We make small geared drives and sell them to builders of radio-controlled crawlers and trucks. Our customers steer through mud and streams, so we need a waterproof digital servo of standard size.

1. Volume: 20,000 a year.
2. Bay: the body passes through a plate opening of 42 x 21 mm, tilted in lead end first. Four 4 mm screws on 49.5 x 10 mm hold its ears on top of the plate. The ears may span 62 mm, and there is 30 mm of room below the plate.
3. Output: the axis is upright, 10 mm from the middle of the hole pattern toward the lead end. The shaft ends 17 mm above the plate's top face. It takes standard horns with 25 teeth, 5.9 mm across, a socket 4 mm deep and an M3 screw.
4. Performance at 7.4 V: 3.14 N m at stall for a second at a time, 0.96 N m working torque, and 600 degrees/s running free. The usual horn is 20 mm long.
5. Travel: 90 degrees each way. If turned by hand it must stop within 10 degrees beyond that.
6. Free play at the horn: 1 degree at most.
7. Duty: holds the working torque without a time limit in air at 25 °C, and protects itself when overloaded.
8. Supply and signal: 4.8 to 7.4 V and a pulse with its centre at 1,500 microseconds, both through a three-socket plug at 2.54 mm pitch. The lead is at least 230 mm long and withstands a 30 N tug.
9. Water: works after 30 minutes under 1 m of water. Mud and grit must stay out.
10. Mass: 75 g at most, with the lead.
11. Service: a hobbyist can change a worn gear with a screwdriver.
12. Our shop: the finest gear-cutting tool we own is module 0.3. Assembly is by hand, with no shimming or adjusting.

## Design

**What the horn and the bay demand**

Heights count from the base. The output lies toward −x.

1. **Load cases.** Stall torque on a 20 mm horn is 3.14 / 0.020 = 157 N across the spline. The working torque gives 48 N. Holding is the thermal case, and stall is the strength case.

2. **Envelope.** The body is 40.5 x 20 x 37.5 mm. The ears' underside is at 25.5 mm and the spline's tip at 42.5 mm, which gives the 17 mm asked for.

**Getting 238:1 into a 20 mm width**

3. **Motor.** I buy a brushed coreless motor, 17 mm across and 18 mm long, wound for 26,000 rpm and 21.7 mN m at stall. A 24,000 rpm winding in the same can would fall below 600 degrees/s under drag. The faster one has 8% fewer turns of thicker wire, and its figures are scaled from that. Its light rotor suits small, quick corrections. A brushless motor would need a three-phase bridge on a board that has only 22 mm of the case's length.

4. **Four spur stages.** The ratios are 49/10 x 49/12 x 36/10 x 33/10 = 238. Three stages do not fit. A module 0.5 output wheel 17 mm across gives 3.3:1 and leaves 72:1 for two stages, or 8.5:1 each. With ten-tooth pinions that means 85 teeth, 25.5 mm across even at module 0.3, and the opening is 21 mm.

5. **Three gear axes, with one above the motor.** The first and third gears share the centre pin. The second gear's pin stands 0.35 mm off the motor's axis, on a tower that covers the motor pinion. The second wheel is a hat over that tower.
   - A pin beside the motor pinion would need about 3.7 mm of offset for pinion, wall and pin. Both axes stand about 9 mm from the centre pin, so that offset runs sideways, and the wheel's edge would reach 3.7 + 7.6 = 11.3 mm from the case's middle line. The opening has 10.5 mm.

6. **Teeth follow the force.** Modules are 0.3, 0.3, 0.4 and 0.5, and face widths 1, 1.5, 2.5 and 4.5 mm. The last mesh carries 3.14 / 0.00825 = 380 N at stall, the first about 13 N.
   - The second and third gears and the first pinion are case-hardened 16MnCr5. The first wheel and motor pinion stay as tempered 42CrMo4.
   - Pinions have a profile shift of 0.4, which removes nearly all undercut at ten teeth.

7. **Output gear in one piece.** Wheel, shaft and spline are stainless steel 420, because this gear reaches into the wet. At the spline's root, 5.2 mm round a 3 mm thread, stall torque gives 128 MPa in shear.

8. **Output bearings.** A 6 x 10 x 2.5 bearing sits in the cover and a 6 x 13 x 3.5 inside the gear, 9.05 mm apart between centres. With tooth and horn forces in their worst direction:

| | Upper | Lower |
|---|---|---|
| Stall | 353 N | 391 N |
| Working torque | 108 N | 120 N |
| Static rating | 220 N | 440 N |

   A larger upper bearing would run into the stop lugs just outside it. Its overload at stall stays open: before release, stop pin and lugs must make room for a bearing rated above 353 N.

**Knowing the angle and ending the travel**

9. **Potentiometer on the output axis.** Its split blade springs in a slot in the output gear, so gear play does not falsify the reading. A magnetic sensor would need a second board under the gears, since the main board lies some 16 mm below.

10. **Hard stops.** A 2.5 mm pin in the output gear meets two lugs in the cover at 95 degrees each way. Four tooth gaps behind it never mesh and are solid, which leaves 1.55 mm of wall outside the pin.

**Heat out, water out**

11. **Three-part case.** The middle is aluminium 6063-T6 and the covers are PA6-GF30. Holding takes 0.96 / 238 = 4.0 mN m at the motor, or about 1.55 A. That leaves about 2.5 W in the winding, which has 0.88 ohm cold and about a fifth more when warm.
    - A plastic middle conducts several hundred times worse, so only the wall near the motor would shed heat.
    - An all-aluminium case would need its bearing, bush and screw seats machined. The moulded cover has them from the tool.

12. **Seals.** The joint rings have 0.8 mm cord in a 0.62 mm gap. The shaft ring has 1 mm cord in 0.8 mm. Each screw head has its own ring. A rubber grommet grips the lead with a slot 0.2 mm undersize. Welded or glued joints would end the screwdriver service.

13. **One clamping path.** Four 1.7 x 30 mm screws pull the bottom cover, case, deck and top cover together. The top cover seats on the deck alone and leaves a 0.1 mm seam over the case, which the seal bridges. Gear heights therefore do not depend on the middle case. Each gear stack has 0.15 mm of end play, meant to spare shims.

**Board and wires**

14. **Control.** One board beside the motor is to carry controller, regulator and bridge; the model shows it bare, without program. It must limit current to 7.5 A and fold back to 2 A after 2 s, because the plug's contacts bear 3 A for good. Two wires run to the motor and three to the potentiometer. No wire crosses a moving joint. The 260 mm lead leaves low at the output end.

**How the pieces are made at 20,000 a year**

- Covers and deck: injection moulded. Each cover parts at its joint face, the deck at the gear floor.
- Middle case: sawn from an extrusion, ends milled, motor seat bored, anodised.
- Output gear: metal injection moulded, tapped, reamed, hardened, bearing seats ground. A hob would cut away the solid sector.
- Other gears: turned and hobbed. Wheels are broached and pressed onto their pinions' turned-down teeth, which key them.
- Bushes: turned brass, knurled. Grommet: moulded nitrile rubber.
- Bought: motor, potentiometer, bearings, pins, screws, O-rings, plug with lead.

**Order of assembly**

1. Press pinions, wheels, bushes, stop pin and lower bearing into their sub-assemblies.
2. Press the outer pin into the deck, then screw on motor and potentiometer.
3. Lower the deck into the case, with heat paste round the motor.
4. Set the centre pin. Lower the first gear, output gear, second gear and third gear straight down, and grease them.
5. Lay the upper seal and lower the top cover with its bearing, bushes and shaft ring.
6. Thread the lead through the grommet, solder all wires to the board, varnish it and stow it.
7. Close the bottom cover with its seal and drive the four screws with their rings.

For service, the same four screws free both covers, and the gears lift out in reverse order.

**Check against the brief**

- Volume: processes suit 20,000 a year. Not costed.
- Bay: met. The body is 40.5 x 20 mm in an opening of 42 x 21, the ears span 55.6 of 62 mm and the depth below the plate is 25.5 of 30 mm. The 4.5 mm holes lie on 49.5 x 10 mm. The grommet stands 3.5 mm out at the lead end. Tilted in above it, the body needs √(40.5² + 5.9²) = 40.9 mm.
- Output position and spline: met, 10 mm toward the lead and 17 mm above the plate. A 4 mm socket clears the boss by 0.2 mm.
- Stall torque: to be tested. At the 7.5 A limit the motor gives 21.7 x 7.5 / 8.4 = 19.4 mN m, so the gears need an efficiency of 3.14 / (0.0194 x 238) = 68%, about 91% a mesh. Warm from holding, the winding passes only 7.4 / (0.88 x 1.2) = 7.0 A, which asks for 73%. Gear losses and the winding's heating at stall have to be worked out. **The upper bearing misses its static rating, at 1.6 times.** Estimated stall stresses are also high: 2,200 MPa on the last mesh's flanks and 1,200 MPa bending in the centre pin. Before release they must be set against the steels' limits, and the mesh widened or the pin thickened if they exceed them.
- Working torque: both bearings are within static rating, at 108 of 220 N and 120 of 440 N. Gear life is to be tested.
- Speed: 26,000 x 6 / 238 = 655 degrees/s before drag. Running free takes an estimated 0.3 A, or 0.8 mN m at the motor, which leaves 655 x (1 - 0.8 / 21.7) = 631 degrees/s. A 24,000 rpm winding would start from 605 degrees/s, and drag of 20 x 5 / 605 = 0.17 mN m would use up its margin. The faster winding gives less torque per ampere, so the current limit is 7.5 A where the slower one would need 7 A. To be tested.
- Travel and stops: the stops are met, at 95 of the 100 degrees allowed. The 90 degrees of travel wait for the controller's program. The stops are for turning by hand. Stall torque would dent them, so the controller must keep the motor off them.
- Free play: estimated 0.6 degree. To be tested.
- Duty: estimated 63 °C at the case and 75 °C in the winding while holding. To be tested. Driving against friction without pause would overheat it, so the controller must cut back, once programmed.
- Plug and lead length: met, with 260 mm of lead for the 230 asked, under 10 mm of it inside the case. Supply range and pulse response are to be tested once the controller is programmed.
- Lead tug: estimated 40 N. To be tested.
- Water: to be tested, also with mud and grit, which can reach the shaft ring through a gap of 0.1 mm.
- Mass: an estimated 67 g, of which the parts make 63.4 g and the lead's three wires 3.4 g. That leaves 8 g under the limit for the board's components, which are not counted. To be weighed with the lead.
- Service: met for the output gear and the three gears before it, with four cross-recessed screws, if spares come with their pressed-in parts. Missed for the motor pinion, which is pressed on and changes only with the soldered motor. Before release the motor's two wires must end in a plug at the board, so that motor and pinion change as one spare; whether a plug for the stall current fits there has to be worked out. The model still lacks this plug.
- Shop limits: met for the tools, as no module is below 0.3. Assembly without shims is not shown: the tolerances of deck, gears and cover must be summed against the end play.

design.py (build123d, millimetres) builds the pieces and their assembly, and ends with product, the parts list, where each made piece names the folder of its shop programs. Its other words: bodies: what moves as one, the first standing still; joins: how the copies of a body hold; joints: a tree, each at 0 in the pose drawn; couples: gears, screws, belts and cables; cables: drawn only; order: each copy with the way it comes from, and how far; show: about six seconds of the product at work; stands: false if it is held, hung or bolted down; mounted: what a wall, door or bench holds; part_of: the larger machine; yearly: how many are made in a year; spec: the ratings, loads, sizes and flows of such a product; drives: what moves each axis; tools: tool points with their payload. Part 1 of 2:

FILE: design.py
"""Standard-size waterproof digital servo: coreless motor, four steel spur stages, 25-tooth output spline."""
import functools
import math
from collections import namedtuple

from build123d import *


# ---- Body. x runs along the case, the output lies toward the lead (-x); all heights count from the base.
LENGTH, WIDTH, HEIGHT = 40.5, 20.0, 37.5
CORNER_R = 0.7
LOW_JOINT, TOP_JOINT = 5.5, 25.5
JOINT_GAP = 0.1  # the top cover seats on the deck alone, and so clamps it; the seal ring bridges this seam
CASE_TOP = TOP_JOINT - JOINT_GAP
CASE_H = CASE_TOP - LOW_JOINT
OUTPUT_X = -10.0
TRAVEL, OVERRUN = 90, 5  # commanded each way from neutral; the hard stops lie OVERRUN further

# ---- Register: deck, board and bottom cover share one outline, with a seal ring round it
SPIGOT_L, SPIGOT_W, SPIGOT_R, SPIGOT_WALL, SPIGOT_LEAD = 38.0, 17.5, 1.7, 0.8, 0.3
BASE_SPIGOT_H, DECK_SPIGOT_H = 1.3, 0.8
CASE_PLAY, COVER_PLAY = 0.15, 0.05  # a side: nylon in aluminium; the cover on the deck, which swells with it and lines up its bushes
SEAL_CORD, SEAL_GLAND, SEAL_ROOM = 0.8, 0.62, 0.95
CRUSH_R, CRUSH = 0.4, 0.05  # crush ribs, and how far they stand into what they hold

# ---- Case screws, in the register's corners
SCREW_D, SCREW_L, SCREW_HEAD_D, SCREW_HEAD_H = 1.7, 30.0, 3.5, 1.3
SCREW_CLEAR, SCREW_PILOT = 1.9, 1.4
SCREW_X, SCREW_Y = (size / 2 - SPIGOT_R for size in (SPIGOT_L, SPIGOT_W))
SCREWS = [(sx * SCREW_X, sy * SCREW_Y) for sx in (-1, 1) for sy in (-1, 1)]

# ---- Top cover
COVER_DRAFT, COVER_WALL, EDGE_R, BLEND_R = 1.5, 1.2, 0.3, 0.25
SHOULDER_Z, RIDGE_X, RIDGE_Z = 33.1, -4.5, 36.5
HUMP_R, HUMP_LEAN = 7.95, 8  # half the width of the hump's top; lean of its flanks
FACET_X, FACET_SLOPE = 13.5, 41
STEP_X, STEP_Z = -19.2, 36.0  # the low step behind the hump's round end
BOSS_R, BOSS_H, BOSS_LEAN = 6.1, 0.8, 35
NOTCH_R, NOTCH_AT, NOTCH_CORNER_R = 1.5, 6.5, 1.0
LABEL_X, LABEL_L, LABEL_W, LABEL_R, LABEL_T = 6.3, 10.7, 13.4, 1.8, 0.15
LABEL_RIM, LABEL_DEPTH = 0.2, 0.2
LUG_SPAN, LUG_W, LUG_T, LUG_R = 55.6, 19.6, 2.7, 2.0
MOUNT_L, MOUNT_W, MOUNT_D, MOUNT_SLOT = 49.5, 10.0, 4.5, 2.6  # standard-size servo bay: four holes on 49.5 x 10
RIB_T, RIB_H, RIB_TIP = 0.9, 1.5, 24.2
SHAFT_HOLE, LIP_T, RING_POCKET_D, RING_POCKET_H = 6.2, 0.65, 7.6, 1.15
POST_R, PILOT_TOP, GEAR_ROOM_R = 1.9, 32.0, 8.65  # corner posts, and the output gear's room between them

# ---- Gears
# face: the wheel's width; backlash: of each gear; topped: cut off the tip diameters of pinion and wheel, which leaves a land of 0.4 module
Stage = namedtuple("Stage", "module pinion wheel centres face backlash topped")
MESH_1 = Stage(0.3, 10, 49, 8.85, 1.0, 0.015, 0)
MESH_2 = Stage(0.3, 12, 49, 9.2, 1.5, 0.015, 0.05)
MESH_3 = Stage(0.4, 10, 36, MESH_2.centres, 2.5, 0.01, 0.1)
MESH_4 = Stage(0.5, 10, 33, 10.75, 4.5, 0.015, 0.1)  # its wheel runs as moulded and sintered
PRESSURE_ANGLE, SHIFT = 20, 0.4  # pinions are shifted out; each wheel takes the shift that its centres ask
CENTRE_X = OUTPUT_X + MESH_4.centres
OUTER_X = CENTRE_X + MESH_3.centres
MOTOR_X = CENTRE_X + MESH_1.centres
GEAR_GAP, END_PLAY = 0.35, 0.15  # between gears that pass each other; above each of the three stacks, which rest on the deck
THRUST_H = 0.1  # each pinion stands this far proud of its wheel
WHEEL_1_Z = 23.1
WHEEL_2_Z = OUTPUT_Z = WHEEL_1_Z + MESH_1.face + GEAR_GAP
WHEEL_4_Z = WHEEL_2_Z + MESH_2.face + GEAR_GAP  # the output gear's teeth begin above its skirt
WHEEL_3_Z = WHEEL_4_Z + MESH_4.face + GEAR_GAP
GEAR_TOP = WHEEL_3_Z + MESH_3.face
HAT_D, HAT_BORE, HAT_T, HAT_EDGE = 9.2, 7.5, 1.7, 0.3  # wheel 2 is a hat over the deck's tower
HAT_TOP = WHEEL_3_Z - GEAR_GAP
SEAT_TIGHT, SEAT_LEAD, SEAT_SINK = 0.01, 0.15, 120  # a pinion's stub teeth are this much larger than the wheel's toothed hole; its lead-in; the hole's countersink
TOOTH_LEAD, TOOTH_LEAD_L, BORE_LEAD = 0.2, 0.35, 0.1  # chamfers on a pinion's free end, and in its bore
CENTRE_PIN_D, CENTRE_PIN_L, OUTER_PIN_D, OUTER_PIN_L = 2.0, 15.0, 1.5, 9.8  # both are shut in between deck and cover
PIN_PLAY, FAST_PIN_PLAY, PIN_TIGHT = 0.02, 0.03, 0.015  # in gears 2 and 3; in gear 1; the outer pin in the tower
BUSH_D, OUTER_BUSH_D, BUSH_L, BUSH_TIGHT = 5.0, 3.5, 2.0, 0.04  # reamed H7, a push fit on the h6 pins
BUSH_LEAD, BUSH_LEAD_L, BUSH_WALL = 0.15, 0.4, 1.3
LOWER_BUSH_Z, UPPER_BUSH_Z = WHEEL_1_Z - THRUST_H - BUSH_L, GEAR_TOP + THRUST_H + END_PLAY

# ---- Output shaft. Spline: 25T servo standard, 5.9 across, with an M3 horn screw; a horn with a socket 4 deep clears the boss by 0.2
SPLINE_TEETH, SPLINE_D, SPLINE_ROOT, SPLINE_LAND = 25, 5.9, 5.2, 0.2
SPLINE_TOP, SPLINE_L, SPLINE_CHAMFER = 42.5, 4.0, 0.4
HORN_THREAD, HORN_DRILL, HORN_DEPTH, HORN_DRILL_DEPTH, HORN_SINK = 3.0, 2.5, 6.0, 7.5, 4.0
HORN_R = 20.0  # reach of the usual horn
# MR106 (static rating 220 N) and 686 (440 N). With the horn's link in its worst direction they carry 110 and 120 N at the rated torque, and
# 350 and 390 N at stall, when they hardly turn and half the load is rating enough. A larger upper one would not pass the cover's stop lugs.
UPPER_BEARING, LOWER_BEARING, BEARING_EDGE = (6.0, 10.0, 2.5), (6.0, 13.0, 3.5), 0.15
RING_Z = HEIGHT + BOSS_H - LIP_T - RING_POCKET_H
UPPER_BEARING_Z = RING_Z - UPPER_BEARING[2]
SHAFT_CORD = 1.0
NECK_D, JOURNAL_D, SKIRT_D = 6.5, 5.995, 14.7  # the upper bearing slips over the journal; the skirt holds the lower one
NECK_TOP = UPPER_BEARING_Z - END_PLAY
# The lower outer ring turns under a standing load, so its seat is M7; that takes 0.006 at most from its C3 play of 0.008 to 0.023.
BEARING_TIGHT, COVER_TIGHT, BEARING_LEAD = 0.01, 0.05, 0.2  # of the outer rings, in the gear and in the cover
RELIEF_D, RELIEF_H = 11.4, 0.2
SLOT_L, SLOT_W, SLOT_H, SLOT_LEAD = 4.2, 1.5, 2.0, 0.25  # takes the potentiometer's blade
STOP_AT, STOP_D, STOP_L, STOP_TIGHT, STOP_DEPTH = 5.7, 2.5, 5.5, 0.01, 3.2  # the pin stands up from the gear, shut in between lower bearing and cover
STOP_RIM_GAPS = 2  # tooth gaps each side of the pin that never mesh; they are moulded solid, as a wall for its press fit
STOP_LUG_Z = WHEEL_3_Z - END_PLAY + 0.1

# ---- Deck
DECK_Z, DECK_FLOOR, DECK_T = 20.2, WHEEL_1_Z - 0.3, 1.4
DECK_TOP = TOP_JOINT + DECK_SPIGOT_H
TOWER_D, TOWER_BORE, TOWER_ROOF, TOWER_PIN_DEPTH = 6.6, 4.3, 25.0, 2.9
TOWER_TOP = HAT_TOP - HAT_T - THRUST_H
SWEEP_PLAY = 0.2  # round the tips of wheel 1, which drops straight in between output boss and tower
SHOULDER_D, BOSS_TOP = 7.6, OUTPUT_Z + LOWER_BEARING[2] - 0.1  # the output boss, which carries the lower bearing
PLINTH_L, PLINTH_TOP = 13.0, OUTPUT_Z - GEAR_GAP  # it stands on a plinth that runs from rim to rim

# ---- Motor and potentiometer
MOTOR_D, MOTOR_L, MOTOR_SEAT, MOTOR_LEAD = 17.0, 18.0, 17.1, 0.25
MOTOR_BOSS_D, MOTOR_BOSS_H, MOTOR_SHAFT_D, MOTOR_SHAFT_L = 6.0, 0.7, 1.5, 4.4
MOTOR_HOLE_CIRCLE, MOTOR_SCREW_SEAT, MOTOR_TAB_Y, MOTOR_TAB_H = 10.0, DECK_Z + 2.0, 5.8, 0.9
MOTOR_HOLES = [(MOTOR_HOLE_CIRCLE / 2 * math.cos(math.radians(a)), MOTOR_HOLE_CIRCLE / 2 * math.sin(math.radians(a))) for a in (-60, 60, 180)]  # 3 x M1.6
MOTOR_SCREWS = [(MOTOR_X + x, y) for x, y in MOTOR_HOLES[:2]]  # the third hole lies under wheel 1
MOTOR_PINION_L, MOTOR_PINION_BORE = 2.2, 1.49
MOTOR_PINION_Z = DECK_Z + MOTOR_SHAFT_L - MOTOR_PINION_L  # pressed flush with the shaft's end
POT_SIDE, POT_H, POT_SHAFT_D, POT_WALL, POT_PLAY, POT_SOCKET_H, POT_RIB_PITCH = 11.0, 4.0, 3.0, 1.0, 0.15, 2.8, 6.8
POT_TOP = DECK_FLOOR - DECK_T
POT_LUG_X, POT_LUG_PITCH, POT_LUG_H = -4.5, 2.5, 2.0
BLADE_T, BLADE_SLIT, BLADE_SLIT_L = 1.56, 0.5, 4.0  # the blade is split, and its prongs spring 0.03 each against the slot's flanks
POT_SCREW_D, POT_SCREW_L, POT_SCREW_HEAD = 1.7, 3.5, 5.5
POT_SCREW_AT = (OUTPUT_X + POT_SIDE / 2 + POT_PLAY + POT_SCREW_D, 4.0)  # off the middle, where its head clears the motor's ring
POT_NIP = 0.2  # the screw's boss is this much shorter than the body, so that the head clamps the body

# ---- Middle case's section
CHANNEL_R, CLAW_R, CLAW_MOUTH, RING_R, RING_STOCK = 1.3, 2.4, 1.6, 9.8, 0.2

# ---- Bottom cover, board, grommet and lead
BASE_DRAFT, BASE_FLOOR = 1.5, 1.1
HEAD_SEAT, HEAD_POCKET = 1.4, 3.7
SCREW_RING_CORD, SCREW_RING_D, SCREW_RING_H = 0.5, 2.85, 0.4
BASE_TOP = LOW_JOINT + BASE_SPIGOT_H
BOARD_Z, BOARD_T, BOARD_END = BASE_TOP + 0.2, 1.0, 3.5
BOARD_PIPS = [(x, way * (SPIGOT_W / 2 - 0.55)) for x in (-14.0, 2.0) for way in (-1, 1)]  # they press the board onto the case's ledge
WIRE_D, WIRE_WEB, LEAD_Z = 1.35, 0.5, 3.7  # three wires, bonded side by side
LEAD_SQUEEZE = 0.2  # the grommet's slot is this much thinner than the lead: it seals, and holds a pull of some 40 N
GROMMET_W, GROMMET_Z, GROMMET_R, GROMMET_SQUEEZE = 6.4, 2.0, 1.0, 0.15
GROMMET_FLANGE, GROMMET_FLANGE_H, GROMMET_LAP, GROMMET_SLEEVE = 1.0, 4.4, 0.5, 2.5
PLUG_L, PLUG_W, PLUG_T, PLUG_PITCH = 14.0, 7.9, 2.6, 2.54  # JR servo plug
PLUG_GRIP_L, PLUG_GRIP = 5.0, 0.25  # its grip stands proud all round
PLUG_AT, PLUG_TURN = (-39.0, 3.0), 8
POWER_HOLE, POT_HOLE = 1.0, 0.6
LEAD_PADS = [(-13.0, k * 2.2) for k in (-1, 0, 1)]  # ground, supply, signal
MOTOR_PADS = [(-1.5, k * MOTOR_TAB_Y) for k in (-1, 1)]
POT_PADS = [(-16.6, k * 1.8) for k in (-1, 0, 1)]

ON_BASE, HANGING = (Align.CENTER, Align.CENTER, Align.MIN), (Align.CENTER, Align.CENTER, Align.MAX)


def tan(degrees):
    return math.tan(math.radians(degrees))


def level(z):
    return Plane.XY.offset(z)


def polar(r, a):
    return r * math.cos(a), r * math.sin(a)


# ---------------------------------------------------------------- teeth
def pinion_of(mesh):
    return dict(module=mesh.module, teeth=mesh.pinion, shift=SHIFT, backlash=mesh.backlash, pressure_angle=PRESSURE_ANGLE, topped=mesh.topped)


def wheel_of(mesh):
    angle, teeth = math.radians(PRESSURE_ANGLE), mesh.pinion + mesh.wheel
    working = math.acos(mesh.module * teeth / 2 * math.cos(angle) / mesh.centres)
    both = (math.tan(working) - working - math.tan(angle) + angle) * teeth / 2 / math.tan(angle)
    return {**pinion_of(mesh), "teeth": mesh.wheel, "shift": round(both - SHIFT, 2)}


def tip_d(gear):
    return gear["module"] * (gear["teeth"] + 2 + 2 * gear["shift"]) - gear["topped"]


def root_d(gear):
    return gear["module"] * (gear["teeth"] - 2.5 + 2 * gear["shift"])


def seat_d(gear):
    """A pinion's teeth are turned down to this diameter where its wheel sits."""
    return round(gear["module"] * (gear["teeth"] + 0.8), 1)


def mouth_d(gear):
    """The countersink that leads those stubs into the wheel."""
    return seat_d(gear) + 0.1


def pilot_d(gear):
    """The drilled hole that a wheel is broached from; it clears the rounded roots of the pinion."""
    return math.ceil((root_d(gear) + 0.6 * gear["module"]) * 20) / 20


def flank(gear, low, top, steps):
    """Radius and half angle of an involute tooth, from the radius low up to the radius top."""
    m, z, angle = gear["module"], gear["teeth"], math.radians(gear["pressure_angle"])
    base = m * z / 2 * math.cos(angle)
    at_base = (math.pi / 2 + 2 * gear["shift"] * math.tan(angle) - gear["backlash"] / m) / z + math.tan(angle) - angle
    first, last = (math.sqrt(max((r / base) ** 2 - 1, 0)) for r in (low, top))
    rolls = [math.sqrt(first ** 2 + (last ** 2 - first ** 2) * k / steps) for k in range(steps + 1)]
    return [(low, at_base)] * (low < base) + [(base * math.hypot(1, t), at_base - t + math.atan(t)) for t in rolls]


def teeth(gear):
    """The outline of a spur gear with round roots; a tooth lies on +x."""
    root, pitch, steps = root_d(gear) / 2, 2 * math.pi / gear["teeth"], 4
    side = flank(gear, root + gear["module"] / 4, tip_d(gear) / 2, steps)
    (low, foot), (tip, land) = side[0], side[-1]
    with BuildLine() as tooth:
        for way in (-1, 1):
            points = [polar(r, way * half) for r, half in side]
            if len(points) > steps + 1:
                Line(*points[:2])
            Spline(*points[-steps - 1:])
        ThreePointArc(polar(tip, -land), (tip, 0), polar(tip, land))
        ThreePointArc(polar(low, foot), polar(root, pitch / 2), polar(low, pitch - foot))
    with BuildSketch() as outline:
        make_face([edge.rotate(Axis.Z, math.degrees(k * pitch)) for k in range(gear["teeth"]) for edge in tooth.edges()])
    return outline.sketch


def toothed_hole(gear):
    """Corners of the broached hole that takes a pinion's stub teeth."""
    side = flank(gear, pilot_d(gear) / 2 + 0.02, (seat_d(gear) - SEAT_TIGHT) / 2, 2)
    side = [(r, half - SEAT_TIGHT / 4 / r) for r, half in side]
    tip, land = side[-1]
    tooth = [(r, -half) for r, half in side] + [(tip, k * land / 2) for k in (-1, 0, 1)] + side[::-1]
    return [polar(r, 2 * math.pi * k / gear["teeth"] + a) for k in range(gear["teeth"]) for r, a in tooth]


def spline_outline():
    """Corners of the spline's serration: straight flanks, a land at tip and root."""
    pitch, tip, root = 2 * math.pi / SPLINE_TEETH, SPLINE_LAND / SPLINE_D, SPLINE_LAND / SPLINE_ROOT
    tooth = [(SPLINE_ROOT, root - pitch / 2), (SPLINE_D, -tip), (SPLINE_D, tip), (SPLINE_ROOT, pitch / 2 - root)]
    return [polar(across / 2, k * pitch + a) for k in range(SPLINE_TEETH) for across, a in tooth]


def meshed(angle, mesh, toward):
    """How a pinion stands whose wheel stands at angle; the pinion lies in the direction toward."""
    return (toward + 180 + 180 / mesh.pinion - (angle - toward) * mesh.wheel / mesh.pinion) % (360 / mesh.pinion)


def register(grow=0.0):
    """The outline of the spigots, grown all round."""
    with BuildSketch() as outline:
        RectangleRounded(SPIGOT_L + 2 * grow, SPIGOT_W + 2 * grow, SPIGOT_R + grow)
    return outline.sketch


def corner_posts(r=POST_R):
    """What lies within r of each case screw, and from there out to the corner."""
    with BuildSketch() as posts:
        with Locations(*[(x + math.copysign(r, x), y + math.copysign(r, y)) for x, y in SCREWS]):
            RectangleRounded(4 * r, 4 * r, r)
    return posts.sketch


# ---------------------------------------------------------------- top cover (z = 0 at its joint face)
def under_roof(drop):
    """All that lies under the shoulder's two slopes, lowered by drop."""
    end, ridge = SHOULDER_Z - TOP_JOINT - drop, RIDGE_Z - TOP_JOINT - drop
    with BuildPart() as roof:
        with BuildSketch(Plane.XZ):
            Polygon((-LENGTH / 2, -1), (LENGTH / 2, -1), (LENGTH / 2, end), (RIDGE_X, ridge), (-LENGTH / 2, end), align=None)
        extrude(amount=WIDTH, both=True)
    return roof.part


def hump(inset, edge=0.0):
    """The gear hump: half round at the output, a sloping facet over the motor."""
    top, foot = HEIGHT - TOP_JOINT - inset, SHOULDER_Z - TOP_JOINT - inset - 0.3
    r = HUMP_R - inset + (HEIGHT - TOP_JOINT - foot) * tan(HUMP_LEAN)
    facet_x = FACET_X - inset * tan(FACET_SLOPE / 2)
    toe = facet_x + (top - foot) / tan(FACET_SLOPE)
    with BuildPart() as body:
        with BuildSketch(level(foot)):
            with Locations((OUTPUT_X + LENGTH / 2, 0)):
                SlotCenterToCenter(LENGTH, 2 * r)
        extrude(amount=top - foot, taper=HUMP_LEAN)
        split(bisect_by=Plane((toe, 0, foot), z_dir=(tan(FACET_SLOPE), 0, 1)), keep=Keep.BOTTOM)
        if edge:
            sharp = [e for e in body.edges() if e.center().Z > foot + 0.1 and (e.center().Z > top - 0.01 or e.center().X > 0)]
            fillet(sharp, edge)
    return body.part


def hump_step():
    """The low step that fills the corners behind the hump's round end."""
    top, foot = STEP_Z - TOP_JOINT, SHOULDER_Z - TOP_JOINT - 0.3
    r = HUMP_R + (HEIGHT - TOP_JOINT - foot) * tan(HUMP_LEAN)
    back = STEP_X - (top - foot) * tan(HUMP_LEAN)
    with BuildPart() as body:
        with BuildSketch(level(foot)):
            with Locations((back, 0)):
                Rectangle(RIDGE_X - back, 2 * r - 0.04, align=(Align.MIN, Align.CENTER))
        extrude(amount=top - foot, taper=HUMP_LEAN)
        fillet([e for e in body.edges() if e.center().Z > foot + 0.1], EDGE_R + 0.1)
    return body.part


def shaft_boss():
    """The low boss round the spline, with its four notches; its corners are rounded."""
    with BuildPart() as boss:
        with BuildSketch(level(HEIGHT - TOP_JOINT)) as plan:
            with Locations((OUTPUT_X, 0)):
                Circle(BOSS_R)
                with PolarLocations(NOTCH_AT, 4):
                    Circle(NOTCH_R, mode=Mode.SUBTRACT)
            fillet(plan.vertices(), NOTCH_CORNER_R)
        extrude(amount=BOSS_H)
        draft([f for f in boss.faces() if abs(f.normal_at().Z) < 0.1], level(HEIGHT - TOP_JOINT), BOSS_LEAN)
        fillet(boss.edges().group_by(Axis.Z)[-1], EDGE_R)
    return boss.part


def lug():
    """The mounting lug at +x: two holes that open to the end, and a rib."""
    root = LENGTH / 2 - CORNER_R
    with BuildPart() as plate:
        with BuildSketch() as plan:
            with Locations((root, 0)):
                Rectangle(LUG_SPAN / 2 - root, LUG_W, align=(Align.MIN, Align.CENTER))
            fillet(plan.vertices().group_by(Axis.X)[-1], LUG_R)
            with Locations((MOUNT_L / 2, -MOUNT_W / 2), (MOUNT_L / 2, MOUNT_W / 2)):
                Circle(MOUNT_D / 2, mode=Mode.SUBTRACT)
                Rectangle(MOUNT_D, MOUNT_SLOT, align=(Align.MIN, Align.CENTER), mode=Mode.SUBTRACT)
            fillet([v for v in plan.vertices() if v.X > MOUNT_L / 2 and abs(abs(abs(v.Y) - MOUNT_W / 2) - MOUNT_SLOT / 2) < 0.01], EDGE_R + 0.1)
        extrude(amount=LUG_T)
        draft([f for f in plate.faces() if abs(f.normal_at().Z) < 0.1 and f.center().X > root + 0.5], Plane.XY, 1)
        fillet([e for e in plate.edges().group_by(Axis.Z)[-1] if e.center().X > root + 0.5], EDGE_R - 0.05)
    with BuildPart() as rib:
        with BuildSketch(Plane.XZ):
            Polygon((root, LUG_T - 0.5), (RIB_TIP + 1, LUG_T - 0.5), (RIB_TIP, LUG_T), (root, LUG_T + RIB_H + 0.3), align=None)
        extrude(amount=RIB_T / 2, both=True)
        fillet([e for e in rib.edges() if e.center().Z > LUG_T + 0.5 and root + 1 < e.center().X], EDGE_R)
    return plate.part + rib.part


@functools.cache
def top_cover_outside():
    with BuildPart() as cover:
        with BuildSketch():
            RectangleRounded(LENGTH, WIDTH, CORNER_R)
        extrude(amount=HEIGHT - TOP_JOINT, taper=COVER_DRAFT)
        add(under_roof(0), mode=Mode.INTERSECT)
        slopes = [f for f in cover.faces() if f.normal_at().Z > 0.9]
        fillet([e for f in slopes for e in f.edges() if abs(e.center().Y) > 1 or abs(e.center().X) > LENGTH / 4], EDGE_R)
        add(hump(0, EDGE_R))
        add(hump_step())
        slopes = [f for f in cover.faces().filter_by(GeomType.PLANE) if 0.9 < f.normal_at().Z < 0.999]
        fillet([e for f in slopes for e in f.edges() if abs(e.center().Y) < HUMP_R + 0.7 and abs(e.center().X) < 0.5 - STEP_X], BLEND_R)  # the hump's foot
        add(shaft_boss())
        fillet(cover.faces().filter_by(Plane.XY).sort_by(SortBy.AREA)[-2].inner_wires()[0].edges(), 2 * BLEND_R)  # the boss's foot
        with PolarLocations(0, 2):
            add(lug())
        fillet([e for e in cover.edges(Select.NEW).filter_by(Axis.Y) if e.length > MOUNT_D], BLEND_R)  # the lugs' roots
        with BuildSketch(level(HEIGHT - TOP_JOINT)):
            with Locations((LABEL_X, 0)):
                RectangleRounded(LABEL_L + 2 * LABEL_RIM, LABEL_W + 2 * LABEL_RIM, LABEL_R + LABEL_RIM)
        extrude(amount=-LABEL_DEPTH, mode=Mode.SUBTRACT)
    return cover.part


def stop_lugs():
    """Two lugs that hang from the cover's roof and sides, and cradle the stop pin at each end of its overrun"""
    x, y = polar(STOP_AT, math.radians(180 - TRAVEL - OVERRUN))
    far = WIDTH / 2 / y
    with BuildPart() as lugs:
        with BuildSketch(level(STOP_LUG_Z - TOP_JOINT)):
            with Locations((OUTPUT_X, 0)):
                Polygon((0, 0), (far * x, -far * y), (MESH_4.centres / 2, -far * y), (MESH_4.centres / 2, far * y), (far * x, far * y), align=None)
                Circle(UPPER_BEARING[1] / 2 + 0.15, mode=Mode.SUBTRACT)
                with Locations((x, -y), (x, y)):
                    Circle(STOP_D / 2 + 0.02, mode=Mode.SUBTRACT)
            with Locations((CENTRE_X, 0)):
                Circle(tip_d(wheel_of(MESH_3)) / 2 + 0.3, mode=Mode.SUBTRACT)
        extrude(amount=HEIGHT - STOP_LUG_Z)
    return lugs.part


@functools.cache
def top_cover_room():
    """The gear room with its seats, as the mould's core forms it"""
    bearing_z, bush_z, post_z = UPPER_BEARING_Z - TOP_JOINT, UPPER_BUSH_Z - TOP_JOINT, DECK_SPIGOT_H
    ceiling = HEIGHT - TOP_JOINT - COVER_WALL
    with BuildPart() as room:
        with BuildSketch():
            add(register(COVER_PLAY))
        extrude(amount=ceiling, taper=0.75)
        add(under_roof(COVER_WALL), mode=Mode.INTERSECT)
        add(hump(COVER_WALL))
        # corner posts, which stand on the deck and hold it down
        with BuildSketch(level(post_z)):
            add(corner_posts())
        extrude(amount=ceiling, taper=-0.5, mode=Mode.SUBTRACT)
        with Locations((OUTPUT_X, 0)):
            Cone(GEAR_ROOM_R + 0.05, GEAR_ROOM_R, WHEEL_3_Z - TOP_JOINT + 0.1, align=ON_BASE)
        with Locations(*[(x, y, post_z) for x, y in SCREWS]):
            Cone(SCREW_PILOT / 2 + 0.03, SCREW_PILOT / 2 - 0.03, PILOT_TOP - DECK_TOP, align=ON_BASE)
            Cone(SCREW_D / 2 + 0.1, SCREW_PILOT / 2, 0.4, align=ON_BASE)
        add(stop_lugs(), mode=Mode.SUBTRACT)
        # bosses for the bearing and the two bushes; ribs tie them together, and the centre one to both sides
        with Locations((OUTPUT_X, 0, bearing_z)):
            Cone(UPPER_BEARING[1] / 2 + COVER_WALL, UPPER_BEARING[1] / 2 + COVER_WALL + 0.05, ceiling - bearing_z, align=ON_BASE, mode=Mode.SUBTRACT)
        with Locations((0, 0, bearing_z + 0.1)):
            Box(-2 * OUTPUT_X, 0.9, ceiling - bearing_z, align=ON_BASE, mode=Mode.SUBTRACT)
            with Locations((CENTRE_X, 0)):
                Box(0.9, WIDTH, ceiling - bearing_z, align=ON_BASE, mode=Mode.SUBTRACT)
        for x, bush_d, pin_d in ((CENTRE_X, BUSH_D, CENTRE_PIN_D), (OUTER_X, OUTER_BUSH_D, OUTER_PIN_D)):
            with Locations((x, 0, bush_z + THRUST_H)):
                Cone(bush_d / 2 + BUSH_WALL, bush_d / 2 + BUSH_WALL + 0.05, ceiling - bush_z, align=ON_BASE, mode=Mode.SUBTRACT)
                Cone(bush_d / 2 + 0.25, bush_d / 2, 0.25, align=ON_BASE)
            with Locations((x, 0, bush_z)):
                Cylinder(bush_d / 2, BUSH_L, align=ON_BASE)
                Cylinder(pin_d / 2 + 0.1, BUSH_L + 0.4, align=ON_BASE)  # the pin may stand a little out of its bush
        # bearing seat, ring pocket and shaft hole
        with BuildSketch(Plane.XZ.shift_origin((OUTPUT_X, 0, 0))):
            seat, ring_z, top = (UPPER_BEARING[1] - COVER_TIGHT) / 2, RING_Z - TOP_JOINT, HEIGHT + BOSS_H - TOP_JOINT
            Polygon((0, bearing_z), (seat + 0.3, bearing_z), (seat, bearing_z + 0.3), (seat, ring_z), (RING_POCKET_D / 2 + 0.2, ring_z),
                    (RING_POCKET_D / 2, ring_z + 0.2), (RING_POCKET_D / 2, top - LIP_T), (SHAFT_HOLE / 2, top - LIP_T), (SHAFT_HOLE / 2, top), (0, top), align=None)
        revolve(axis=Axis((OUTPUT_X, 0, 0), (0, 0, 1)))
    return room.part


def make_top_cover():
    with BuildPart() as cover:
        add(top_cover_outside())
        add(top_cover_room(), mode=Mode.SUBTRACT)
    return cover.part


def make_label():
    with BuildPart() as label:
        with BuildSketch():
            RectangleRounded(LABEL_L, LABEL_W, LABEL_R)
        extrude(amount=LABEL_T)
    return label.part


# ---------------------------------------------------------------- middle case (z = 0 at its lower end)
@functools.cache
def case_section():
    """The extruded section: a bay for the electronics, a ring for the motor, four screw channels"""
    with BuildSketch() as bay:
        with Locations((-SCREW_X - CHANNEL_R, 0)):
            Rectangle(SCREW_X + CHANNEL_R + MOTOR_X, 2 * (SCREW_Y + CHANNEL_R), align=(Align.MIN, Align.CENTER))
        with Locations((MOTOR_X, 0)):
            Circle(RING_R, mode=Mode.SUBTRACT)
        with Locations(*SCREWS[:2]):
            Circle(CLAW_R, mode=Mode.SUBTRACT)
        for x, y in SCREWS[:2]:
            with Locations((x, y)):
                Circle(CHANNEL_R)
                Rectangle(2 * CLAW_R, CLAW_MOUTH, rotation=-math.copysign(45, y), align=(Align.MIN, Align.CENTER))
        fillet([v for v in bay.vertices() if v.X > 0], 0.8)
        fillet([v for v in bay.vertices() if v.X < 0 and min(math.dist((v.X, v.Y), s) for s in SCREWS) > CHANNEL_R + 0.1], 0.4)
    with BuildSketch() as motor_bay:
        with Locations((MOTOR_X, 0)):
            Circle(MOTOR_SEAT / 2 - RING_STOCK)
        with Locations((SCREW_X, 0)):
            SlotCenterToCenter(2 * SCREW_Y, 2 * CHANNEL_R, rotation=90)
        fillet([v for v in motor_bay.vertices() if abs(v.X - SCREW_X + CHANNEL_R) < 0.01 and abs(v.Y) < SCREW_Y - 0.1], 0.4)
    with BuildSketch() as section:
        RectangleRounded(LENGTH, WIDTH, CORNER_R)
        add(bay.sketch, mode=Mode.SUBTRACT)
        add(motor_bay.sketch, mode=Mode.SUBTRACT)
    return section.sketch


# depths of the register and of the seal's rebate
LOWER_RECESS = (BOARD_Z + BOARD_T - LOW_JOINT, SEAL_GLAND)
UPPER_RECESS = (CASE_TOP - DECK_Z, SEAL_GLAND - JOINT_GAP)


def make_middle_case():
    with BuildPart() as case:
        extrude(case_section(), CASE_H, dir=(0, 0, 1))
        with Locations((MOTOR_X, 0, 0)):
            Cylinder(MOTOR_SEAT / 2, CASE_H, align=ON_BASE, mode=Mode.SUBTRACT)
        with Locations((MOTOR_X, 0, DECK_Z - LOW_JOINT - MOTOR_LEAD)):
            Cone(MOTOR_SEAT / 2, MOTOR_SEAT / 2 + MOTOR_LEAD, MOTOR_LEAD, align=ON_BASE, mode=Mode.SUBTRACT)
        # a register and a seal rebate at each end
        for z, way, depths in ((0, 1, LOWER_RECESS), (CASE_H, -1, UPPER_RECESS)):
            for grow, deep in zip((CASE_PLAY, SEAL_ROOM), depths):
                with BuildSketch(level(z)):
                    add(register(grow))
                extrude(amount=way * deep, mode=Mode.SUBTRACT)
    return case.part


# ---------------------------------------------------------------- bottom cover (z = 0 at the base)
def grommet_waist(grow, top):
    """The U of the cable notch, seen along x."""
    with BuildSketch() as waist:
        with Locations((0, GROMMET_Z - grow)):
            Trapezoid(GROMMET_W + 2 * grow, top - GROMMET_Z + grow, 92, align=(Align.CENTER, Align.MIN))
        fillet(waist.vertices().group_by(Axis.Y)[0], GROMMET_R + grow)
    return waist.sketch


@functools.cache
def bottom_cover_outside():
    with BuildPart() as cover:
        with BuildSketch(level(LOW_JOINT)):
            RectangleRounded(LENGTH, WIDTH, CORNER_R)
        extrude(amount=-LOW_JOINT, taper=BASE_DRAFT)
        fillet(cover.edges().group_by(Axis.Z)[0], EDGE_R)
        # pockets for the screw heads and their rings
        with Locations(*SCREWS):
            Cylinder(HEAD_POCKET / 2, HEAD_SEAT, align=ON_BASE, mode=Mode.SUBTRACT)
            Cylinder(SCREW_RING_D / 2, HEAD_SEAT + SCREW_RING_H, align=ON_BASE, mode=Mode.SUBTRACT)
    return cover.part


def make_bottom_cover():
    top, motor_z = BASE_TOP, DECK_Z - MOTOR_L - 0.3
    with BuildPart() as room:
        with BuildSketch(level(top)):
            add(register(-SPIGOT_WALL))
        extrude(amount=BASE_FLOOR - top, taper=0.75)
        for r, z in ((HEAD_POCKET / 2 + 0.9, HEAD_SEAT + SCREW_RING_H + 1), (SCREW_CLEAR / 2 + 0.9, top)):
            with Locations(*SCREWS):
                Cone(r + 0.08, r, z, align=ON_BASE, mode=Mode.SUBTRACT)
        with Locations((MOTOR_X, 0, motor_z)):
            Cone(MOTOR_D / 2 + 0.2, MOTOR_D / 2 + 0.25, top - motor_z, align=ON_BASE)
    with BuildPart() as cover:
        add(bottom_cover_outside())
        with BuildSketch(level(LOW_JOINT)):
            add(register())
        extrude(amount=BASE_SPIGOT_H)
        chamfer(cover.edges().group_by(Axis.Z)[-1], SPIGOT_LEAD)
        with Locations((MOTOR_X, 0, LOW_JOINT)):  # the spigot makes way for the motor's flanks
            Box(7.4, WIDTH, BASE_SPIGOT_H, align=ON_BASE, mode=Mode.SUBTRACT)
        add(room.part, mode=Mode.SUBTRACT)
        with Locations(*[(x, y, top) for x, y in BOARD_PIPS]):
            Cone(0.22, 0.12, BOARD_Z + CRUSH - top, align=ON_BASE)
        with Locations(*SCREWS):
            Cylinder(SCREW_CLEAR / 2, top, align=ON_BASE, mode=Mode.SUBTRACT)
        with BuildSketch(Plane.YZ.offset(-LENGTH / 2)):
            add(grommet_waist(0, top))
        extrude(amount=3, mode=Mode.SUBTRACT)
    return cover.part


def lead_slot(start, end):
    """The flat lead's way through the grommet: it follows the three wires, so that no groove is left for water."""
    with BuildPart() as slot:
        with BuildSketch(Plane.YZ.offset(start)):
            with Locations((0, LEAD_Z)):
                Rectangle(2 * WIRE_D, WIRE_WEB - LEAD_SQUEEZE / 2)
                with GridLocations(WIRE_D, 1, 3, 1):
                    Circle((WIRE_D - LEAD_SQUEEZE) / 2)
        extrude(amount=end - start)
    return slot.part


def make_grommet():
    """Fills the bottom cover's notch, drawn unsqueezed; x = 0 at the case's end face"""
    wall = (LENGTH - SPIGOT_L) / 2 + SPIGOT_WALL + 0.05
    with BuildPart() as grommet:
        with BuildSketch(Plane.YZ):
            add(grommet_waist(GROMMET_SQUEEZE, LOW_JOINT + GROMMET_SQUEEZE))
        extrude(amount=wall)
        with BuildSketch(Plane.YZ.offset((LENGTH - SPIGOT_L) / 2)):  # carries the spigot on behind the seal ring
            add(grommet_waist(0, BASE_TOP))
        extrude(amount=wall - (LENGTH - SPIGOT_L) / 2)
        for x, way in ((0, -1), (wall, 1)):
            with BuildSketch(Plane.YZ.offset(x)):
                with Locations((0, LEAD_Z)):
                    RectangleRounded(GROMMET_W + 2 * GROMMET_LAP + 0.4, GROMMET_FLANGE_H, GROMMET_R)
            extrude(amount=way * GROMMET_FLANGE)
        with BuildSketch(Plane.YZ.offset(-GROMMET_FLANGE)):
            with Locations((0, LEAD_Z)):
                SlotOverall(GROMMET_W, 3.6)
        extrude(amount=-GROMMET_SLEEVE, taper=7)
        add(lead_slot(-GROMMET_FLANGE - GROMMET_SLEEVE, wall + GROMMET_FLANGE), mode=Mode.SUBTRACT)
    return grommet.part


# ---------------------------------------------------------------- deck (z = 0 at its underside)
@functools.cache
def deck_upper():
    """What stands above the parting at the gear floor: rim, corner posts, output boss on its plinth, tower."""
    floor, sweep_r = DECK_FLOOR - DECK_Z, tip_d(wheel_of(MESH_1)) / 2 + SWEEP_PLAY
    with BuildPart() as rim:
        with BuildSketch(level(floor)):
            add(register())
        extrude(amount=DECK_TOP - DECK_FLOOR)
        chamfer(rim.edges().group_by(Axis.Z)[-1], SPIGOT_LEAD)
        with BuildSketch(level(floor)):
            add(register(-SPIGOT_WALL))
            add(corner_posts(), mode=Mode.SUBTRACT)
        extrude(amount=DECK_TOP - DECK_FLOOR, mode=Mode.SUBTRACT)
        with Locations((OUTPUT_X, 0, WHEEL_4_Z - GEAR_GAP - DECK_Z)):  # it dips under the output gear's teeth
            Cylinder(GEAR_ROOM_R + 0.2, DECK_TOP, align=ON_BASE, mode=Mode.SUBTRACT)
    with BuildPart() as upper:
        with Locations((OUTPUT_X, 0, floor)):
            Box(PLINTH_L, SPIGOT_W - SPIGOT_WALL, PLINTH_TOP - DECK_FLOOR, align=ON_BASE)
            Cone(SHOULDER_D / 2 + 0.05, SHOULDER_D / 2, OUTPUT_Z - DECK_FLOOR, align=ON_BASE)
        with BuildSketch(Plane.XZ.shift_origin((OUTPUT_X, 0, 0))) as boss:
            seat, foot, top = LOWER_BEARING[0] / 2, OUTPUT_Z - DECK_Z, BOSS_TOP - DECK_Z
            Polygon((0, floor), (seat + 0.5, floor), (seat + 0.5, foot), (seat, foot), (seat, top - 0.4), (seat - 0.2, top), (0, top), align=None)
            fillet(boss.vertices().sort_by_distance((seat, foot))[0], BEARING_EDGE)
        revolve(axis=Axis((OUTPUT_X, 0, 0), (0, 0, 1)))
        with Locations((OUTER_X, 0, floor)):
            Cone(TOWER_D / 2, TOWER_D / 2 - 0.15, TOWER_TOP - DECK_FLOOR - 0.3, align=ON_BASE)
            Cylinder(OUTER_PIN_D + 0.2, TOWER_TOP - DECK_FLOOR, align=ON_BASE)
        with Locations((CENTRE_X, 0, floor)):  # the way down for wheel 1
            Cone(sweep_r - 0.06, sweep_r, TOWER_TOP - DECK_FLOOR, align=ON_BASE, mode=Mode.SUBTRACT)
        with Locations((OUTER_X, 0, TOWER_TOP - DECK_Z)):
            hole = (OUTER_PIN_D - PIN_TIGHT) / 2
            Cylinder(hole, TOWER_PIN_DEPTH, align=HANGING, mode=Mode.SUBTRACT)
            Cone(hole, hole + 0.15, 0.25, align=HANGING, mode=Mode.SUBTRACT)
        add(rim.part)
    return upper.part


@functools.cache
def deck_ways():
    """The ways that the lower mould half opens through the deck: screws, potentiometer shaft, and the pinion's room, which is open toward wheel 1."""
    with BuildPart() as ways:
        with Locations(*SCREWS):
            Cylinder(SCREW_CLEAR / 2, DECK_TOP - DECK_Z, align=ON_BASE)
        with Locations((OUTPUT_X, 0)):
            Cone(POT_SHAFT_D / 2 + 0.18, POT_SHAFT_D / 2 + 0.1, BOSS_TOP - DECK_Z, align=ON_BASE)
        with Locations((MOTOR_X, 0)):
            Cone(MOTOR_BOSS_D / 2 + 0.2, MOTOR_BOSS_D / 2 + 0.01, 0.2, align=ON_BASE)
            Cylinder(MOTOR_BOSS_D / 2 + 0.01, MOTOR_BOSS_H + 0.2, align=ON_BASE)
            Cone(TOWER_BORE / 2 + 0.08, TOWER_BORE / 2, TOWER_ROOF - DECK_Z, align=ON_BASE)
    return ways.part


@functools.cache
def deck_seats():
    """What the upper mould half sinks into the gear floor: the bush's seat, and the motor screws' holes with a way for their heads past the tower."""
    floor, bush_z = DECK_FLOOR - DECK_Z, LOWER_BUSH_Z - DECK_Z
    with BuildPart() as seats:
        with Locations((CENTRE_X, 0, floor)):
            Cylinder(BUSH_D / 2, floor - bush_z, align=HANGING)
            Cone(BUSH_D / 2, BUSH_D / 2 + 0.3, 0.3, align=HANGING)
        with Locations(*MOTOR_SCREWS):
            Cylinder(0.9, floor, align=ON_BASE)
            with Locations((0, 0, MOTOR_SCREW_SEAT - DECK_Z)):
                Cone(1.7, 1.8, TOWER_TOP - MOTOR_SCREW_SEAT, align=ON_BASE)
    return seats.part


def potentiometer_socket():
    """Four walls, whose crush ribs grip the body near its corners, and the boss of its screw; z = 0 at the deck's underside."""
    under, inside, boss_h = POT_TOP - DECK_Z, POT_SIDE / 2 + POT_PLAY, POT_H - POT_NIP
    with BuildPart() as socket:
        with Locations((*POT_SCREW_AT, under)):
            Cone(POT_SCREW_D + 0.02, POT_SCREW_D + 0.07, boss_h, align=HANGING)
        with Locations((OUTPUT_X, 0, under)):
            Box(2 * inside, 2 * inside, POT_H, align=HANGING, mode=Mode.SUBTRACT)
            with PolarLocations(inside + POT_WALL / 2, 4):
                Box(POT_WALL, POT_SIDE - 3, POT_SOCKET_H, align=HANGING)
            with PolarLocations(POT_SIDE / 2 - CRUSH + CRUSH_R, 4), GridLocations(1, POT_RIB_PITCH, 1, 2):
                Cylinder(CRUSH_R, POT_SOCKET_H - 0.8, align=HANGING)
                with Locations((0, 0, 0.8 - POT_SOCKET_H)):
                    Cone(CRUSH_R / 4, CRUSH_R, 0.8, align=HANGING)
    return socket.part


def make_deck():
    floor, under = DECK_FLOOR - DECK_Z, POT_TOP - DECK_Z
    with BuildPart() as deck:
        with BuildSketch():
            add(register())
        extrude(amount=floor)
        chamfer(deck.edges().group_by(Axis.Z)[0], SPIGOT_LEAD / 2)
        with BuildSketch():  # cored out from below, between skirt, posts and motor pads
            add(register(-SPIGOT_WALL - 0.2))
            add(corner_posts(), mode=Mode.SUBTRACT)
            with Locations((MOTOR_X, 0)):
                Circle(MOTOR_BOSS_D / 2 + 1.9, mode=Mode.SUBTRACT)
            with Locations(*[(x, math.copysign(SPIGOT_W / 2 - 2, y)) for x, y in MOTOR_SCREWS]):
                RectangleRounded(5, 10, 1, mode=Mode.SUBTRACT)
            with Locations((CENTRE_X, 0)):
                Circle(BUSH_D / 2 + BUSH_WALL, mode=Mode.SUBTRACT)
                Rectangle(1, SPIGOT_W, mode=Mode.SUBTRACT)
                Rectangle(MOTOR_X - CENTRE_X, 3, align=(Align.MIN, Align.CENTER), mode=Mode.SUBTRACT)
        extrude(amount=under, mode=Mode.SUBTRACT)
        add(potentiometer_socket())
        with Locations((*POT_SCREW_AT, under)):
            Cylinder(0.4 * POT_SCREW_D, POT_H, align=HANGING, mode=Mode.SUBTRACT)
        add(deck_upper())
        add(deck_ways(), mode=Mode.SUBTRACT)
        add(deck_seats(), mode=Mode.SUBTRACT)
    return deck.part


# ---------------------------------------------------------------- gears (z = 0 at the lower face)
def pinion_seat(mesh, top):
    """The broached hole for a pinion's stub teeth, countersunk where they enter."""
    gear = pinion_of(mesh)
    with BuildPart() as hole:
        with BuildSketch():
            Polygon(*toothed_hole(gear), align=None)
        extrude(amount=top)
        with Locations((0, 0, top)):
            mouth = mouth_d(gear) / 2
            Cone(mouth / 2, mouth, mouth / 2 / tan(SEAT_SINK / 2), align=HANGING)
    return hole.part


def flat_wheel(mesh, hub):
    """A plain wheel, broached for the pinion of the next mesh."""
    with BuildPart() as wheel:
        extrude(teeth(wheel_of(mesh)), mesh.face, dir=(0, 0, 1))
        add(pinion_seat(hub, mesh.face), mode=Mode.SUBTRACT)
    return wheel.part


def make_wheel_1():
    return flat_wheel(MESH_1, MESH_2)


def make_wheel_3():
    return flat_wheel(MESH_3, MESH_4)


def make_wheel_2():
    height = HAT_TOP - WHEEL_2_Z
    with BuildPart() as wheel:
        extrude(teeth(wheel_of(MESH_2)), MESH_2.face, dir=(0, 0, 1))
        Cylinder(HAT_D / 2, height, align=ON_BASE)
        chamfer(wheel.edges().group_by(Axis.Z)[-1], HAT_EDGE)
        Cylinder(HAT_BORE / 2, height - HAT_T, align=ON_BASE, mode=Mode.SUBTRACT)
        add(pinion_seat(MESH_3, height), mode=Mode.SUBTRACT)
    return wheel.part


# length of each pinion, length of its seat, which is the lower end as drawn, and its bore
PINION_1 = (MESH_2, WHEEL_4_Z - WHEEL_1_Z + THRUST_H, MESH_1.face + THRUST_H, CENTRE_PIN_D + FAST_PIN_PLAY)
PINION_2 = (MESH_3, GEAR_TOP + THRUST_H - TOWER_TOP, HAT_T + THRUST_H, OUTER_PIN_D + PIN_PLAY)
PINION_3 = (MESH_4, GEAR_TOP + THRUST_H - WHEEL_4_Z, MESH_3.face + THRUST_H, CENTRE_PIN_D + PIN_PLAY)


def stepped_pinion(mesh, length, seat, bore):
    """Toothed from end to end; the teeth of the seat are turned down to stubs, which key the wheel."""
    gear = pinion_of(mesh)
    stub, tip, over = seat_d(gear) / 2, tip_d(gear) / 2, 0.5
    with BuildPart() as pinion:
        with BuildSketch(Plane.XZ):
            Polygon((bore / 2, BORE_LEAD), (bore / 2 + BORE_LEAD, 0), (stub - SEAT_LEAD, 0), (stub, SEAT_LEAD), (stub, seat), (tip + over * TOOTH_LEAD, seat),
                    (tip + over * TOOTH_LEAD, length - (1 + over) * TOOTH_LEAD_L), (tip - TOOTH_LEAD, length), (bore / 2, length), align=None)
        revolve(axis=Axis.Z)
        extrude(teeth(gear), length, dir=(0, 0, 1), mode=Mode.INTERSECT)
    return pinion.part


def make_pinion_1():
    return stepped_pinion(*PINION_1)


def make_pinion_2():
    return stepped_pinion(*PINION_2)


def make_pinion_3():
    return stepped_pinion(*PINION_3)


def make_motor_pinion():
    """Its bore is chamfered where the shaft enters, its teeth where wheel 1 comes down on them."""
    bore, top = MOTOR_PINION_BORE / 2, tip_d(pinion_of(MESH_1)) / 2 - TOOTH_LEAD
    with BuildPart() as pinion:
        with BuildSketch(Plane.XZ):
            Polygon((bore, 2 * BORE_LEAD), (bore + 2 * BORE_LEAD, 0), (top + MOTOR_PINION_L * TOOTH_LEAD / TOOTH_LEAD_L, 0), (top, MOTOR_PINION_L), (bore, MOTOR_PINION_L), align=None)
        revolve(axis=Axis.Z)
        extrude(teeth(pinion_of(MESH_1)), MOTOR_PINION_L, dir=(0, 0, 1), mode=Mode.INTERSECT)
    return pinion.part


def stop_rim():
    """The solid sector of the output wheel behind the stop pin, from tooth to tooth"""
    tip, half = tip_d(wheel_of(MESH_4)) / 2, STOP_RIM_GAPS * 2 * math.pi / MESH_4.wheel
    with BuildSketch() as sector:
        with BuildLine():
            ThreePointArc(polar(tip, -half), (tip, 0), polar(tip, half))
            Polyline(polar(tip, half), (0, 0), polar(tip, -half))
        make_face()
    return sector.sketch


def output_moulding(stock=0.0):
    """The output gear with its teeth, spline and slot; stock stands on the two bearing seats, and tapers to half of it for draft."""
    skirt, neck, top = WHEEL_4_Z - OUTPUT_Z, NECK_TOP - OUTPUT_Z, SPLINE_TOP - OUTPUT_Z
    face, journal, spline, pocket = skirt + MESH_4.face, JOURNAL_D / 2, top - SPLINE_L, LOWER_BEARING[2]
    with BuildPart() as splined:
        with BuildSketch(level(spline)):
            Polygon(*spline_outline(), align=None)
        extrude(amount=SPLINE_L)
        with Locations((0, 0, spline)):  # its end is chamfered
            Cone(SPLINE_D / 2 - SPLINE_CHAMFER + SPLINE_L, SPLINE_D / 2 - SPLINE_CHAMFER, SPLINE_L, align=ON_BASE, mode=Mode.INTERSECT)
    with BuildPart() as gear:
        with BuildSketch(level(skirt)):
            add(teeth(wheel_of(MESH_4)))
            add(stop_rim())
        extrude(amount=MESH_4.face)
        with BuildSketch(Plane.XZ):  # skirt, neck, and journal for bearing and ring
            Polygon((0, 0), (SKIRT_D / 2, 0), (SKIRT_D / 2, face), (NECK_D / 2, face), (NECK_D / 2, neck), (journal + stock, neck), (journal + stock / 2, spline - 0.2),
                    (SPLINE_D / 2, spline), (0, spline), align=None)
        revolve(axis=Axis.Z)
        add(splined.part)
        with BuildSketch(Plane.XZ):  # seat of the lower bearing
            seat = (LOWER_BEARING[1] - BEARING_TIGHT) / 2
            Polygon((0, 0), (seat + BEARING_LEAD, 0), (seat - stock / 2, BEARING_LEAD), (seat - stock, pocket), (RELIEF_D / 2, pocket), (RELIEF_D / 2, pocket + RELIEF_H),
                    (0, pocket + RELIEF_H), align=None)
        revolve(axis=Axis.Z, mode=Mode.SUBTRACT)
        with BuildSketch(level(pocket + RELIEF_H)):
            SlotOverall(SLOT_L, SLOT_W)
        extrude(amount=SLOT_H, mode=Mode.SUBTRACT)
        chamfer([e for e in gear.edges(Select.LAST) if abs(e.center().Z - pocket - RELIEF_H) < 0.01 and e.length < SLOT_L], SLOT_LEAD)
    return gear.part


def make_output_gear():
    face, top = WHEEL_4_Z + MESH_4.face - OUTPUT_Z, SPLINE_TOP - OUTPUT_Z
    with BuildPart() as gear:
        add(output_moulding())
        with BuildSketch(Plane.XZ):  # tapped for the horn screw
            thread, drill, bottom = HORN_THREAD / 2, HORN_DRILL / 2, top - HORN_DRILL_DEPTH
            Polygon((0, top), (0, bottom - drill / tan(59)), (drill, bottom), (drill, top - HORN_DEPTH), (thread, top - HORN_DEPTH),
                    (thread, top - HORN_SINK / 2 + thread), (HORN_SINK / 2, top), align=None)
        revolve(axis=Axis.Z, mode=Mode.SUBTRACT)
        with Locations((STOP_AT, 0, face)):  # reamed for the stop pin
            hole = (STOP_D - STOP_TIGHT) / 2
            Cylinder(hole, STOP_DEPTH, align=HANGING, mode=Mode.SUBTRACT)
            Cone(hole, hole + BORE_LEAD, BORE_LEAD, align=HANGING, mode=Mode.SUBTRACT)
            with Locations((0, 0, -STOP_DEPTH)):
                Cone(0, hole, hole / tan(59), align=HANGING, mode=Mode.SUBTRACT)
    return gear.part


def pin_bush(pin_d, bush_d):
    """Carries the end of a gear pin; its upper end is the gear's thrust face. The outside is knurled, and drawn plain"""
    bore, outside = pin_d / 2, (bush_d + BUSH_TIGHT) / 2
    with BuildPart() as bush:
        with BuildSketch(Plane.XZ):
            Polygon((bore, 0), (outside - BUSH_LEAD, 0), (outside, BUSH_LEAD_L), (outside, BUSH_L), (bore + BUSH_LEAD, BUSH_L), (bore, BUSH_L - BUSH_LEAD), align=None)
        revolve(axis=Axis.Z)
    return bush.part


def make_bush():
    return pin_bush(CENTRE_PIN_D, BUSH_D)


def make_outer_bush():
    return pin_bush(OUTER_PIN_D, OUTER_BUSH_D)


def make_board():
    """The bare control board: it fills the register beside the motor"""
    with BuildPart() as board:
        with BuildSketch() as plan:
            add(register(-0.1))
            with Locations((BOARD_END, 0)):
                Rectangle(LENGTH, WIDTH, align=(Align.MAX, Align.CENTER), mode=Mode.INTERSECT)
            with Locations((MOTOR_X, 0)):
                Circle(MOTOR_D / 2 + 0.3, mode=Mode.SUBTRACT)
            add(corner_posts(SCREW_D / 2 + 0.3), mode=Mode.SUBTRACT)
            for pads, hole in ((LEAD_PADS, POWER_HOLE), (MOTOR_PADS, POWER_HOLE), (POT_PADS, POT_HOLE)):
                with Locations(*pads):
                    Circle(hole / 2, mode=Mode.SUBTRACT)
        extrude(amount=BOARD_T)
    return board.part

# ---------------------------------------------------------------- bought parts
def make_motor():
    """The can of the coreless motor; z = 0 at its front face."""
    with BuildPart() as motor:
        with Locations((0, 0, -MOTOR_L)):
            Cylinder(MOTOR_D / 2, MOTOR_L, align=ON_BASE)
        chamfer(motor.edges().filter_by(GeomType.CIRCLE), 0.3)
        Cylinder(MOTOR_BOSS_D / 2, MOTOR_BOSS_H, align=ON_BASE)
        Cylinder(MOTOR_SHAFT_D / 2 + 0.02, 2 * MOTOR_L, mode=Mode.SUBTRACT)
        with Locations(*[(x, y, -3) for x, y in MOTOR_HOLES]):
            Cylinder(0.8, 3, align=ON_BASE, mode=Mode.SUBTRACT)
        with Locations(*[(0, y, -MOTOR_L - MOTOR_TAB_H) for y in (-MOTOR_TAB_Y, MOTOR_TAB_Y)]):
            Box(0.3, 1.6, MOTOR_TAB_H, align=ON_BASE)
    return motor.part


def make_motor_shaft():
    """Its rear end lies open in the can's back, and stands on the anvil while the pinion is pressed on."""
    with BuildPart() as shaft:
        with Locations((0, 0, -MOTOR_L)):
            Cylinder(MOTOR_SHAFT_D / 2, MOTOR_L + MOTOR_SHAFT_L, align=ON_BASE)
        chamfer(shaft.edges().group_by(Axis.Z)[-1], 0.15)
    return shaft.part


def make_potentiometer():
    """Square body with three solder lugs; z = 0 at its front face."""
    with BuildPart() as pot:
        with BuildSketch():
            RectangleRounded(POT_SIDE, POT_SIDE, 0.6)
        extrude(amount=-POT_H)
        with Locations((0, 0, 1 - POT_H)):
            Cylinder(POT_SHAFT_D / 2 + 0.02, POT_H, align=ON_BASE, mode=Mode.SUBTRACT)
        with Locations(*[(POT_LUG_X, k * POT_LUG_PITCH, -POT_H - POT_LUG_H) for k in (-1, 0, 1)]):
            Box(0.3, 1.0, POT_LUG_H, align=ON_BASE)
    return pot.part


def make_potentiometer_shaft():
    """It ends in a split blade with a chamfered tip."""
    blade = OUTPUT_Z + LOWER_BEARING[2] - POT_TOP
    top = blade + SLOT_H
    with BuildPart() as shaft:
        with Locations((0, 0, 1 - POT_H)):
            Cylinder(POT_SHAFT_D / 2, POT_H - 1 + top, align=ON_BASE)
        with BuildSketch(Plane.YZ) as flats:
            Polygon((BLADE_T / 2, blade), (POT_SHAFT_D, blade), (POT_SHAFT_D, top), (BLADE_T / 2 - 0.2, top), (BLADE_T / 2, top - 0.35), align=None)
            mirror(flats.sketch_local, Plane.YZ)
            with Locations((0, top)):
                Rectangle(BLADE_SLIT, 2 * BLADE_SLIT_L)
        extrude(amount=POT_SHAFT_D, both=True, mode=Mode.SUBTRACT)
    return shaft.part


def bearing_ring(size, outer):
    bore, outside, width = size
    section = (outside - bore) / 2
    low, high = (bore / 2 + 0.3 * section + 0.02, outside / 2) if outer else (bore / 2, bore / 2 + 0.3 * section)
    with BuildPart() as ring:
        Cylinder(high, width, align=ON_BASE)
        if outer:  # the shields lie back from the faces
            with Locations((0, 0, 0), (0, 0, width - 0.15)):
                Cylinder(high - 0.25 * section, 0.15, align=ON_BASE, mode=Mode.SUBTRACT)
        Cylinder(low, width, align=ON_BASE, mode=Mode.SUBTRACT)
        fillet(ring.edges().filter_by(GeomType.CIRCLE).group_by(SortBy.RADIUS)[-1 if outer else 0], BEARING_EDGE)
    return ring.part


def dowel(d, length):
    with BuildPart() as pin:
        Cylinder(d / 2, length, align=ON_BASE)
        chamfer(pin.edges().filter_by(GeomType.CIRCLE), 0.2)
    return pin.part


def pan_screw(d, length, head_d, head_h):
    """Cross-recessed pan head; z = 0 under the head."""
    with BuildPart() as screw:
        Cylinder(head_d / 2, head_h, align=ON_BASE)
        fillet(screw.edges().group_by(Axis.Z)[-1], 0.55 * head_h)
        with Locations((0, 0, -length)):
            Cylinder(d / 2, length, align=ON_BASE)
        chamfer(screw.edges().group_by(Axis.Z)[0], 0.12 * d)
        with BuildSketch(level(head_h)):
            Rectangle(d, d / 4)
            Rectangle(d / 4, d)
        extrude(amount=-0.7 * head_h, mode=Mode.SUBTRACT)
    return screw.part


def o_ring(bore, cord):
    with BuildPart() as ring:
        Torus((bore + cord) / 2, cord / 2)
    return ring.part


def make_case_seal():
    """A thin O-ring, as it lies stretched round a spigot."""
    with BuildPart() as seal:
        path = register(SEAL_CORD / 2 + 0.02).wire()
        with BuildSketch(Plane(path @ 0, z_dir=path % 0)):
            Circle(SEAL_CORD / 2)
        sweep(path=path)
    return seal.part


def make_plug():
    """Three sockets; two bevelled edges key it. The wires enter its grip at x = 0, and z = 0 is the nose's underside."""
    with BuildPart() as plug:
        for length, grow in ((PLUG_L, 0), (PLUG_GRIP_L, PLUG_GRIP)):
            with BuildSketch(Plane.YZ) as section:
                with Locations((0, PLUG_T / 2)):
                    Rectangle(PLUG_W + 2 * grow, PLUG_T + 2 * grow)
                chamfer(section.vertices().group_by(Axis.Y)[-1], 0.6)
            extrude(amount=length)
        with GridLocations(1, PLUG_PITCH, 1, 3):
            with Locations((PLUG_L - 3, 0, PLUG_T / 2)):
                Box(6, 0.9, 0.9, mode=Mode.SUBTRACT)
            with Locations((0.75, 0, PLUG_T / 2)):
                Box(1.5, 1.6, 1.6, mode=Mode.SUBTRACT)
            with Locations((PLUG_L / 2, 0, PLUG_T)):
                Box(3, 1.3, 0.6, mode=Mode.SUBTRACT)
    return plug.part


# ---------------------------------------------------------------- wiring
def wire(d, finish, points):
    """A wire through points; each heads toward its neighbours' chord, unless it gives its own direction."""
    spots = [Vector(*p[:3]) for p in points]
    ways = [Vector(*p[3]) if len(p) > 3 else (spots[min(k + 1, len(spots) - 1)] - spots[k]).normalized() + (spots[k] - spots[k - 1]).normalized()
            if 0 < k < len(spots) - 1 else spots[max(k, 1)] - spots[max(k, 1) - 1] for k, p in enumerate(points)]
    return {"d": d, "finish": finish, "through": [["case", list(p), list(w.normalized())] for p, w in zip(spots, ways)]}
